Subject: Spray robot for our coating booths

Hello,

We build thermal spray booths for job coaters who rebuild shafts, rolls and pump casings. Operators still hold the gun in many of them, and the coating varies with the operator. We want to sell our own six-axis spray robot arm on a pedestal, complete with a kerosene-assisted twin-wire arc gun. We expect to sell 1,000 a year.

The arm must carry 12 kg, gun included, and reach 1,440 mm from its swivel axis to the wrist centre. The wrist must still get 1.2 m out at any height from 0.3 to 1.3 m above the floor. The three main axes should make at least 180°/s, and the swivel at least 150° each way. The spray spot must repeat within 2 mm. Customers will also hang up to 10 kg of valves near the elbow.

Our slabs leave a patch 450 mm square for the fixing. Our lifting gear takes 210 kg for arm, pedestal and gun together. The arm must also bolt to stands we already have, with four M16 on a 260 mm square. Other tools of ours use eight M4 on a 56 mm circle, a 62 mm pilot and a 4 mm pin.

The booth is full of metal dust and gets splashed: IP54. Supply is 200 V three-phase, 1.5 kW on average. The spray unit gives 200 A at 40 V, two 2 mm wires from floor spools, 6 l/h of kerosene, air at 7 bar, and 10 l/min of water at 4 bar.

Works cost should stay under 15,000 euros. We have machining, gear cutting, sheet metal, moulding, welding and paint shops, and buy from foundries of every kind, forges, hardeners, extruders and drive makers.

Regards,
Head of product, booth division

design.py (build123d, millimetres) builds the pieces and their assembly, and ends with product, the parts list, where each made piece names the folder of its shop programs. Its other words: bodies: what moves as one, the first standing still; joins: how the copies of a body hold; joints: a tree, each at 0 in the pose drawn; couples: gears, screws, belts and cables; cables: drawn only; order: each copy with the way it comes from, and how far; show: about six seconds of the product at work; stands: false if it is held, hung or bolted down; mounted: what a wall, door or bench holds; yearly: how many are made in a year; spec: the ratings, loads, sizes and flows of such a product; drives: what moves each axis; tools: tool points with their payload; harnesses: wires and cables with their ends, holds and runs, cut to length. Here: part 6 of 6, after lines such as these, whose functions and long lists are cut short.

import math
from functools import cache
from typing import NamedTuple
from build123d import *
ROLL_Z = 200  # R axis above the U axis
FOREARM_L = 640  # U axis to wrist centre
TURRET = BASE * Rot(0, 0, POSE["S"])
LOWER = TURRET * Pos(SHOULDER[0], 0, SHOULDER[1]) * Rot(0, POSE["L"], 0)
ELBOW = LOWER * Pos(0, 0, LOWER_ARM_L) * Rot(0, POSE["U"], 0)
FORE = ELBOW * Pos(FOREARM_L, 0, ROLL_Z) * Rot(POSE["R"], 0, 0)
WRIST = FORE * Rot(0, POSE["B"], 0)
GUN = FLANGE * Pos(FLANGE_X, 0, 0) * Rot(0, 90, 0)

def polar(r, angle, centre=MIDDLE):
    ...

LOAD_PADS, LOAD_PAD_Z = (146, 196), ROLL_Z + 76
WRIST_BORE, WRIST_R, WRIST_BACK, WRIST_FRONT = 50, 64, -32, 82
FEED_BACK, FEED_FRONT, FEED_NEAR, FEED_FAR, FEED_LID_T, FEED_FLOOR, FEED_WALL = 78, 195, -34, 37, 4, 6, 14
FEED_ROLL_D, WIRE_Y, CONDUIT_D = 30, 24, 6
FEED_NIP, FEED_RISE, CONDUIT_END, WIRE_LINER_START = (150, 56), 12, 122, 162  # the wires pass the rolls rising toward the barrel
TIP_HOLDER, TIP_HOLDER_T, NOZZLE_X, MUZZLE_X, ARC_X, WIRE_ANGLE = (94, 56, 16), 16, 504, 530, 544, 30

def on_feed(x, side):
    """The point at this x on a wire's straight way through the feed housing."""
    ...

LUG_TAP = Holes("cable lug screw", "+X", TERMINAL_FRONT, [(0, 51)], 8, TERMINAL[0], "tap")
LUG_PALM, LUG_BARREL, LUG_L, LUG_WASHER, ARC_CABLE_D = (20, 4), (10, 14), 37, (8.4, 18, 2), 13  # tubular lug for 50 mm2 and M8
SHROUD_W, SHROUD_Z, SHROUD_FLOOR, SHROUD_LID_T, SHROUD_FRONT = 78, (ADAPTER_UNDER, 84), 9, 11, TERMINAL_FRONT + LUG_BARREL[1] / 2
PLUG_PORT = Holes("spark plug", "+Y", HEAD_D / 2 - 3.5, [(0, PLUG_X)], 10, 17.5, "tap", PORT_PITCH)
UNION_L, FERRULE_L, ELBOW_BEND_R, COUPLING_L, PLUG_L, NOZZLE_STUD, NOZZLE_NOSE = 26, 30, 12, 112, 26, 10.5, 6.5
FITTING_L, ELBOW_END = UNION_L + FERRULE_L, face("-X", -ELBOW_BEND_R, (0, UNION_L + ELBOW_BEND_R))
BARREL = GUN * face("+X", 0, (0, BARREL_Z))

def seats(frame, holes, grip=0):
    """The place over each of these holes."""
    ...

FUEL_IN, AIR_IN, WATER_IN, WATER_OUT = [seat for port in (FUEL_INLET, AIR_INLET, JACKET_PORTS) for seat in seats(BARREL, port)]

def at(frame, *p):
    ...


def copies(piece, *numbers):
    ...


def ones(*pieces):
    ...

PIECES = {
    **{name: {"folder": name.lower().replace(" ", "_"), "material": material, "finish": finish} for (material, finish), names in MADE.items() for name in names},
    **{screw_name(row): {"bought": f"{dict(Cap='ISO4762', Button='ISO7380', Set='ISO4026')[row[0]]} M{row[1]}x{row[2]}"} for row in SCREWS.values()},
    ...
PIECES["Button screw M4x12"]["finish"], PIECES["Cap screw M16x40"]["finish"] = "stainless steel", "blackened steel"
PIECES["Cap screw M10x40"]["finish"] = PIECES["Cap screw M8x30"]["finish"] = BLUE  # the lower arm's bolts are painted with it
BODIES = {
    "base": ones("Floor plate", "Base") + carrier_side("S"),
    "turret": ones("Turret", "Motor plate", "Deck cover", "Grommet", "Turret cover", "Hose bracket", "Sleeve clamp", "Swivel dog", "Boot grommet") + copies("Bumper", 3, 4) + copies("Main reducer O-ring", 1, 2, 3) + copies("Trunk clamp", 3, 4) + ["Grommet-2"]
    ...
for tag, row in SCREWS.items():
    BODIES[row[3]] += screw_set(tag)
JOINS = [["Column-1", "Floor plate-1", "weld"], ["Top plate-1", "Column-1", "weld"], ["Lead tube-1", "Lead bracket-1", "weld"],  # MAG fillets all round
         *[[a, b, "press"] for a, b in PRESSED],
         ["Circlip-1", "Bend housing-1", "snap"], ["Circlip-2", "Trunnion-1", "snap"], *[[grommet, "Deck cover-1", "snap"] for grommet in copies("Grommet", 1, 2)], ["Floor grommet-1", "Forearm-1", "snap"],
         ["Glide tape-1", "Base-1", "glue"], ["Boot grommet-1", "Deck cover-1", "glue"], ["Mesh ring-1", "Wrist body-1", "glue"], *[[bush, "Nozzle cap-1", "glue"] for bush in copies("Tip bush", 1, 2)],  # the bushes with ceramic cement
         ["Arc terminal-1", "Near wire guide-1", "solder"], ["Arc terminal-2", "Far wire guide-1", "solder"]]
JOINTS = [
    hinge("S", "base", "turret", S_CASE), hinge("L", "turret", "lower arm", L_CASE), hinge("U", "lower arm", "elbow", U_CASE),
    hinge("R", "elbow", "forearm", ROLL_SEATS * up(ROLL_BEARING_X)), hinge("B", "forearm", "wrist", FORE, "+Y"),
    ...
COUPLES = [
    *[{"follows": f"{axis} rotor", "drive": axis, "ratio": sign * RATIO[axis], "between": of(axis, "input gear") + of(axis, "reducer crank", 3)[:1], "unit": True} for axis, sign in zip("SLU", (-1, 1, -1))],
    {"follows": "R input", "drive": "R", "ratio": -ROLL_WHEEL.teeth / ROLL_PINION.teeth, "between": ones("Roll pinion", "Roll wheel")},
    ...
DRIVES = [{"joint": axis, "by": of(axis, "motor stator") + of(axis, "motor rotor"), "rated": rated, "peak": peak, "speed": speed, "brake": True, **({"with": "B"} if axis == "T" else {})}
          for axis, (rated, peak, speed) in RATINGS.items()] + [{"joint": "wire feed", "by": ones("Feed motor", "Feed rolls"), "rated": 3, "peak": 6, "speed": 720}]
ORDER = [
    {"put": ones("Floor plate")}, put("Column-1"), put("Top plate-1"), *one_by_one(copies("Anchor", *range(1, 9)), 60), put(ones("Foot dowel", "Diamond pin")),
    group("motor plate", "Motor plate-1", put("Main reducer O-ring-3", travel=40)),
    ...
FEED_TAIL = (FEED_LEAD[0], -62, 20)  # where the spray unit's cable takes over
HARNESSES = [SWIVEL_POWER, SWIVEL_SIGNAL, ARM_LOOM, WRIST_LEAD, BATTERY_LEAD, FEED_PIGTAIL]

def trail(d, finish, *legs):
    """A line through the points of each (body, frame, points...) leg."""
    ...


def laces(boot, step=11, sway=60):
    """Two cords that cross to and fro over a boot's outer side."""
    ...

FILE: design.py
def ties(bundle, *stops):
    return [{"d": bundle["d"] + 2, "finish": "white plastic", "through": [[body, list(Vector(spot) + Vector(way) * along), way] for along in (-2, 2)]} for k in stops for body, spot, way in [bundle["through"][k]]]


def into(frame, z, lead=30):
    return "flange", frame, (0, 0, z + lead), (0, 0, z)


def in_pack(u, v, first, last):
    """The way of one line of the dress pack: up the sleeve, u and v off its middle, and through the hollow roll shaft, from one angle round the lead tube to another."""
    *inside, (x, y, z) = [(x, *polar(r, first + share * (last - first))) for x, r, share in PACK_BORE]
    return (("turret", TURRET, *[(x + v, y + u, z) for x, y, z in PACK_FOOT]),
            ("elbow", ELBOW, *[(x + u, y + v, z - lean * u) for x, y, z, lean in PACK_HEAD], *[(x, y, ROLL_Z + z) for x, y, z in inside]), ("forearm", FORE, (x - FOREARM_L, y, z)))


PACK_FOOT, PACK_HEAD = [(40, -226, 320), (60, -228, 420)], [(-22, -24, 144, 0), (4, -28, 180, 1)]
PACK_BORE = [(44, 28, 0), (102, 18, 0.55), (160, 17.5, 0.8), (215, 17.5, 0.95), (258, 18, 1)]  # x, radius and share of the turn
GATHER = (921, 190, 711)
ARC_ENDS = [("flange", GUN, *way, *[(SHROUD_FRONT, side * WIRE_Y, z) for z in (SHROUD_Z[0] - 12, SHROUD_Z[0] - 1, LUG_TAP.spots[0][1] - LUG_L)]) for side, way in ((-1, [(192, -26, -62)]), (1, []))]
IGNITER_TAIL = [(292, -44, 198), (264, -22, 222)]  # the lead leaves its white sleeve
PACK = [  # diameter, finish, place in the pack, way over the floor, way to the gun
    (13, "#d8281c rubber", (-6, -6, 168, 235), [(-455, -108, 7), (-265, -215, 110), (-117, -236, 251), (16, -232, 417)],
     [("forearm", FORE, (-320, -20, -50), (-208, -20, -117), (-64, -20, -160)), ("wrist", FORE, (88, -20, -143)), ("flange", GUN, (207, 0, -297), (333, 0, -249), (420, 0, -141)), into(WATER_OUT, FITTING_L)]),
    (13, "#d8281c rubber", (7, -6, 197, 290), [(-398, -170, 7), (-217, -270, 110), (-59, -285, 223), (96, -275, 371), (145, -250, 547)],
     [("forearm", FORE, (-313, 15, -62), (-189, 15, -132), (-68, 15, -156)), ("wrist", FORE, (43, 15, -125), (132, 25, -27)), ("flange", GUN, (205, -10, -95)), into(AIR_IN, FITTING_L)]),
    (9, "white plastic", (7, 6, 221, 335), [(-674, 74, 5), (-420, -110, 140), (-168, -200, 398), (-16, -222, 576)],
     [("forearm", FORE, (-300, 36, -56), (-189, 40, -120), (-51, 40, -132)), ("wrist", FORE, (50, 30, -90), (100, 10, 11)), ("flange", GUN, (181, -50, -90), (290, -56, 38), (310, -56, 150), IGNITER_TAIL[0])]),
    (5, "black rubber", (-6, 6, 142, 195), [(-660, 100, 3), (-440, -100, 190), (-240, -190, 400), (-40, -226, 530)],
     [("forearm", FORE, (-300, -4, -44), (-189, 0, -104), (-51, 0, -116)), ("wrist", FORE, (46, -14, -76), (88, -26, 11)), ("flange", GUN, (84, -76, -24), (FEED_TAIL[0], -80, 16), FEED_TAIL)])]
FLOOR_BUNDLE = trail(26, "black rubber", ("base", Pos(), (-200, -410, 13), (-32, -255, 13), (170, -206, 13), (351, -110, 13), (556, -32, 13), (720, 130, 50), (856, 190, 279), (910, 190, 505), GATHER))
SPRAY_LINES = [
    *[trail(d, finish, ("base", Pos(), *floor), in_pack(*place)[0]) for d, finish, place, floor, _ in PACK],
    trail(35, "black rubber", ("turret", TURRET, (58, -228, 405), (60, -232, 540)), ("lower arm", TURRET, (60, -218, 727), (56, -172, 886), (80, -118, 1022)), ("elbow", ELBOW, (-96, -62, -20), (-78, -36, 55), PACK_HEAD[0][:3])),
    *[trail(d, finish, *in_pack(*place)[1:], *way) for d, finish, place, _, way in PACK],
    trail(5, "black rubber", ("flange", GUN, *IGNITER_TAIL), into(seats(BARREL, PLUG_PORT)[0], PLUG_L, 24)),
    FLOOR_BUNDLE, *ties(FLOOR_BUNDLE, 1, 3, 4, 6, 7),
    *[trail(d, "black rubber", ("base", Pos(), GATHER), ("flange", Pos(), *way), port) for d, way, port in (
        (ARC_CABLE_D, [(834, 185, 872), (894, 185, 1021)], ARC_ENDS[0]), (ARC_CABLE_D, [(954, 215, 918)], ARC_ENDS[1]),
        (8, [(944, 226, 918)], into(FUEL_IN * ELBOW_END, FERRULE_L, 60)), (13, [(1040, 225, 900), (1106, 276, 1050)], into(WATER_IN, COUPLING_L)))],
    trail(ARC_CABLE_D + 1.5, "white plastic", ARC_ENDS[0][:-1])]  # a sleeve marks the plus pole
BOOTS = [trail(42, "#c4c6cc plastic", ("turret", TURRET, (82, -176, 252), (119, -176, 338), (154, -173, 444)), ("lower arm", LOWER, (-18, -171, 104), (-31, -171, 202))),
         trail(42, "#c4c6cc plastic", ("lower arm", LOWER, (-29, -171, 434), (-34, -169, 530)), ("elbow", ELBOW, (4, -160, 8), (41, -153, 67), (126, -150, 132)))]
# The two spray wires run in unbroken conduits from their spools behind the robot, up through the hollow wrist, into the collets of the feed drive.
# The spool stand is a machine of its own; here the conduits start on the floor at its foot
FROM_SPOOLS = [(-140, 330, 3), (-20, 315, 50), (30, 300, 465), (100, 300, 840), (290, 300, 950), (480, 280, 1000), (690, 190, 965)]
CONDUITS = [trail(CONDUIT_D, "black rubber", ("base", Pos(0, side * 4, 0), *FROM_SPOOLS), ("wrist", WRIST, (WRIST_BACK - 40, side * 6, 8), (WRIST_BACK, side * 6, 2)),
                  ("flange", GUN, (-12, side * 6, -40), (2, side * 10, 8), *[on_feed(x, side) for x in (44, FEED_BACK - 6, FEED_BACK + 12, CONDUIT_END)])) for side in (-1, 1)]

product = {
    "name": "Six-axis thermal spray robot arm",
    "yearly": 1000,
    "pieces": PIECES,
    "bodies": BODIES,
    "joins": JOINS,
    "joints": JOINTS,
    "couples": COUPLES,
    "drives": DRIVES,
    "tools": [{"on": "Tool flange-1", "at": at(GUN), "payload_kg": 12}],  # the gun's 6.2 kg is part of these 12, not on top of them
    "harnesses": HARNESSES,
    "cables": SPRAY_LINES + BOOTS + [cord for boot in BOOTS for cord in laces(boot)] + CONDUITS,
    "order": ORDER,
    "show": [{"move": {"S": -22, "L": 6, "U": -16, "R": -14, "B": 52, "T": 14}, "seconds": 1.3},
             {"move": {"S": 20, "L": 10, "U": -20, "R": 18, "B": 56, "T": -52, "wire feed": 720}, "seconds": 1.7, "steady": True},
             {"move": {"S": -22, "L": 24, "U": -38, "R": -18, "B": 68, "T": 14, "wire feed": 1440}, "seconds": 1.7, "steady": True},
             {"move": {"S": 0, "L": 0, "U": 0, "R": 0, "B": 0, "T": 0}, "seconds": 1.3}],
    "stands": False,
    "mounted": ones("Floor plate") + copies("Anchor", *range(1, 9)),
    "spec": {"grams": 182700, "volts": 200, "watts": 1500, "ip": 54, "mates": [["Tool flange-1", "PCD 56"], ["Base-1", "holes 260"]],
             "hot": {"Flame tube-1": 650, "Burner head-1": 100, "Liner-1": 180, "Nozzle cap-1": 180},  # estimated, for a head cooled by its air, and a liner and cap that give 11 kW to 10 l/min of water
             "loads": [{"on": "Tool flange-1", "newtons": 118, "way": [0, 0, -1], "at": at(GUN)}, {"on": "Elbow housing-1", "newtons": 98, "way": [0, 0, -1], "at": at(ELBOW, LOAD_PADS[0], 0, LOAD_PAD_Z)}],
             "flows": [{"of": "water", "bar": 4, "in": at(WATER_IN, 0, 0, COUPLING_L - 3), "out": at(WATER_OUT, 0, 0, FITTING_L - 3), "bore": 3.5},
                       {"of": "air", "bar": 7, "in": at(AIR_IN, 0, 0, FITTING_L - 3), "out": at(BARREL, 0, 0, NOZZLE_X - 3), "bore": 5}]},
}
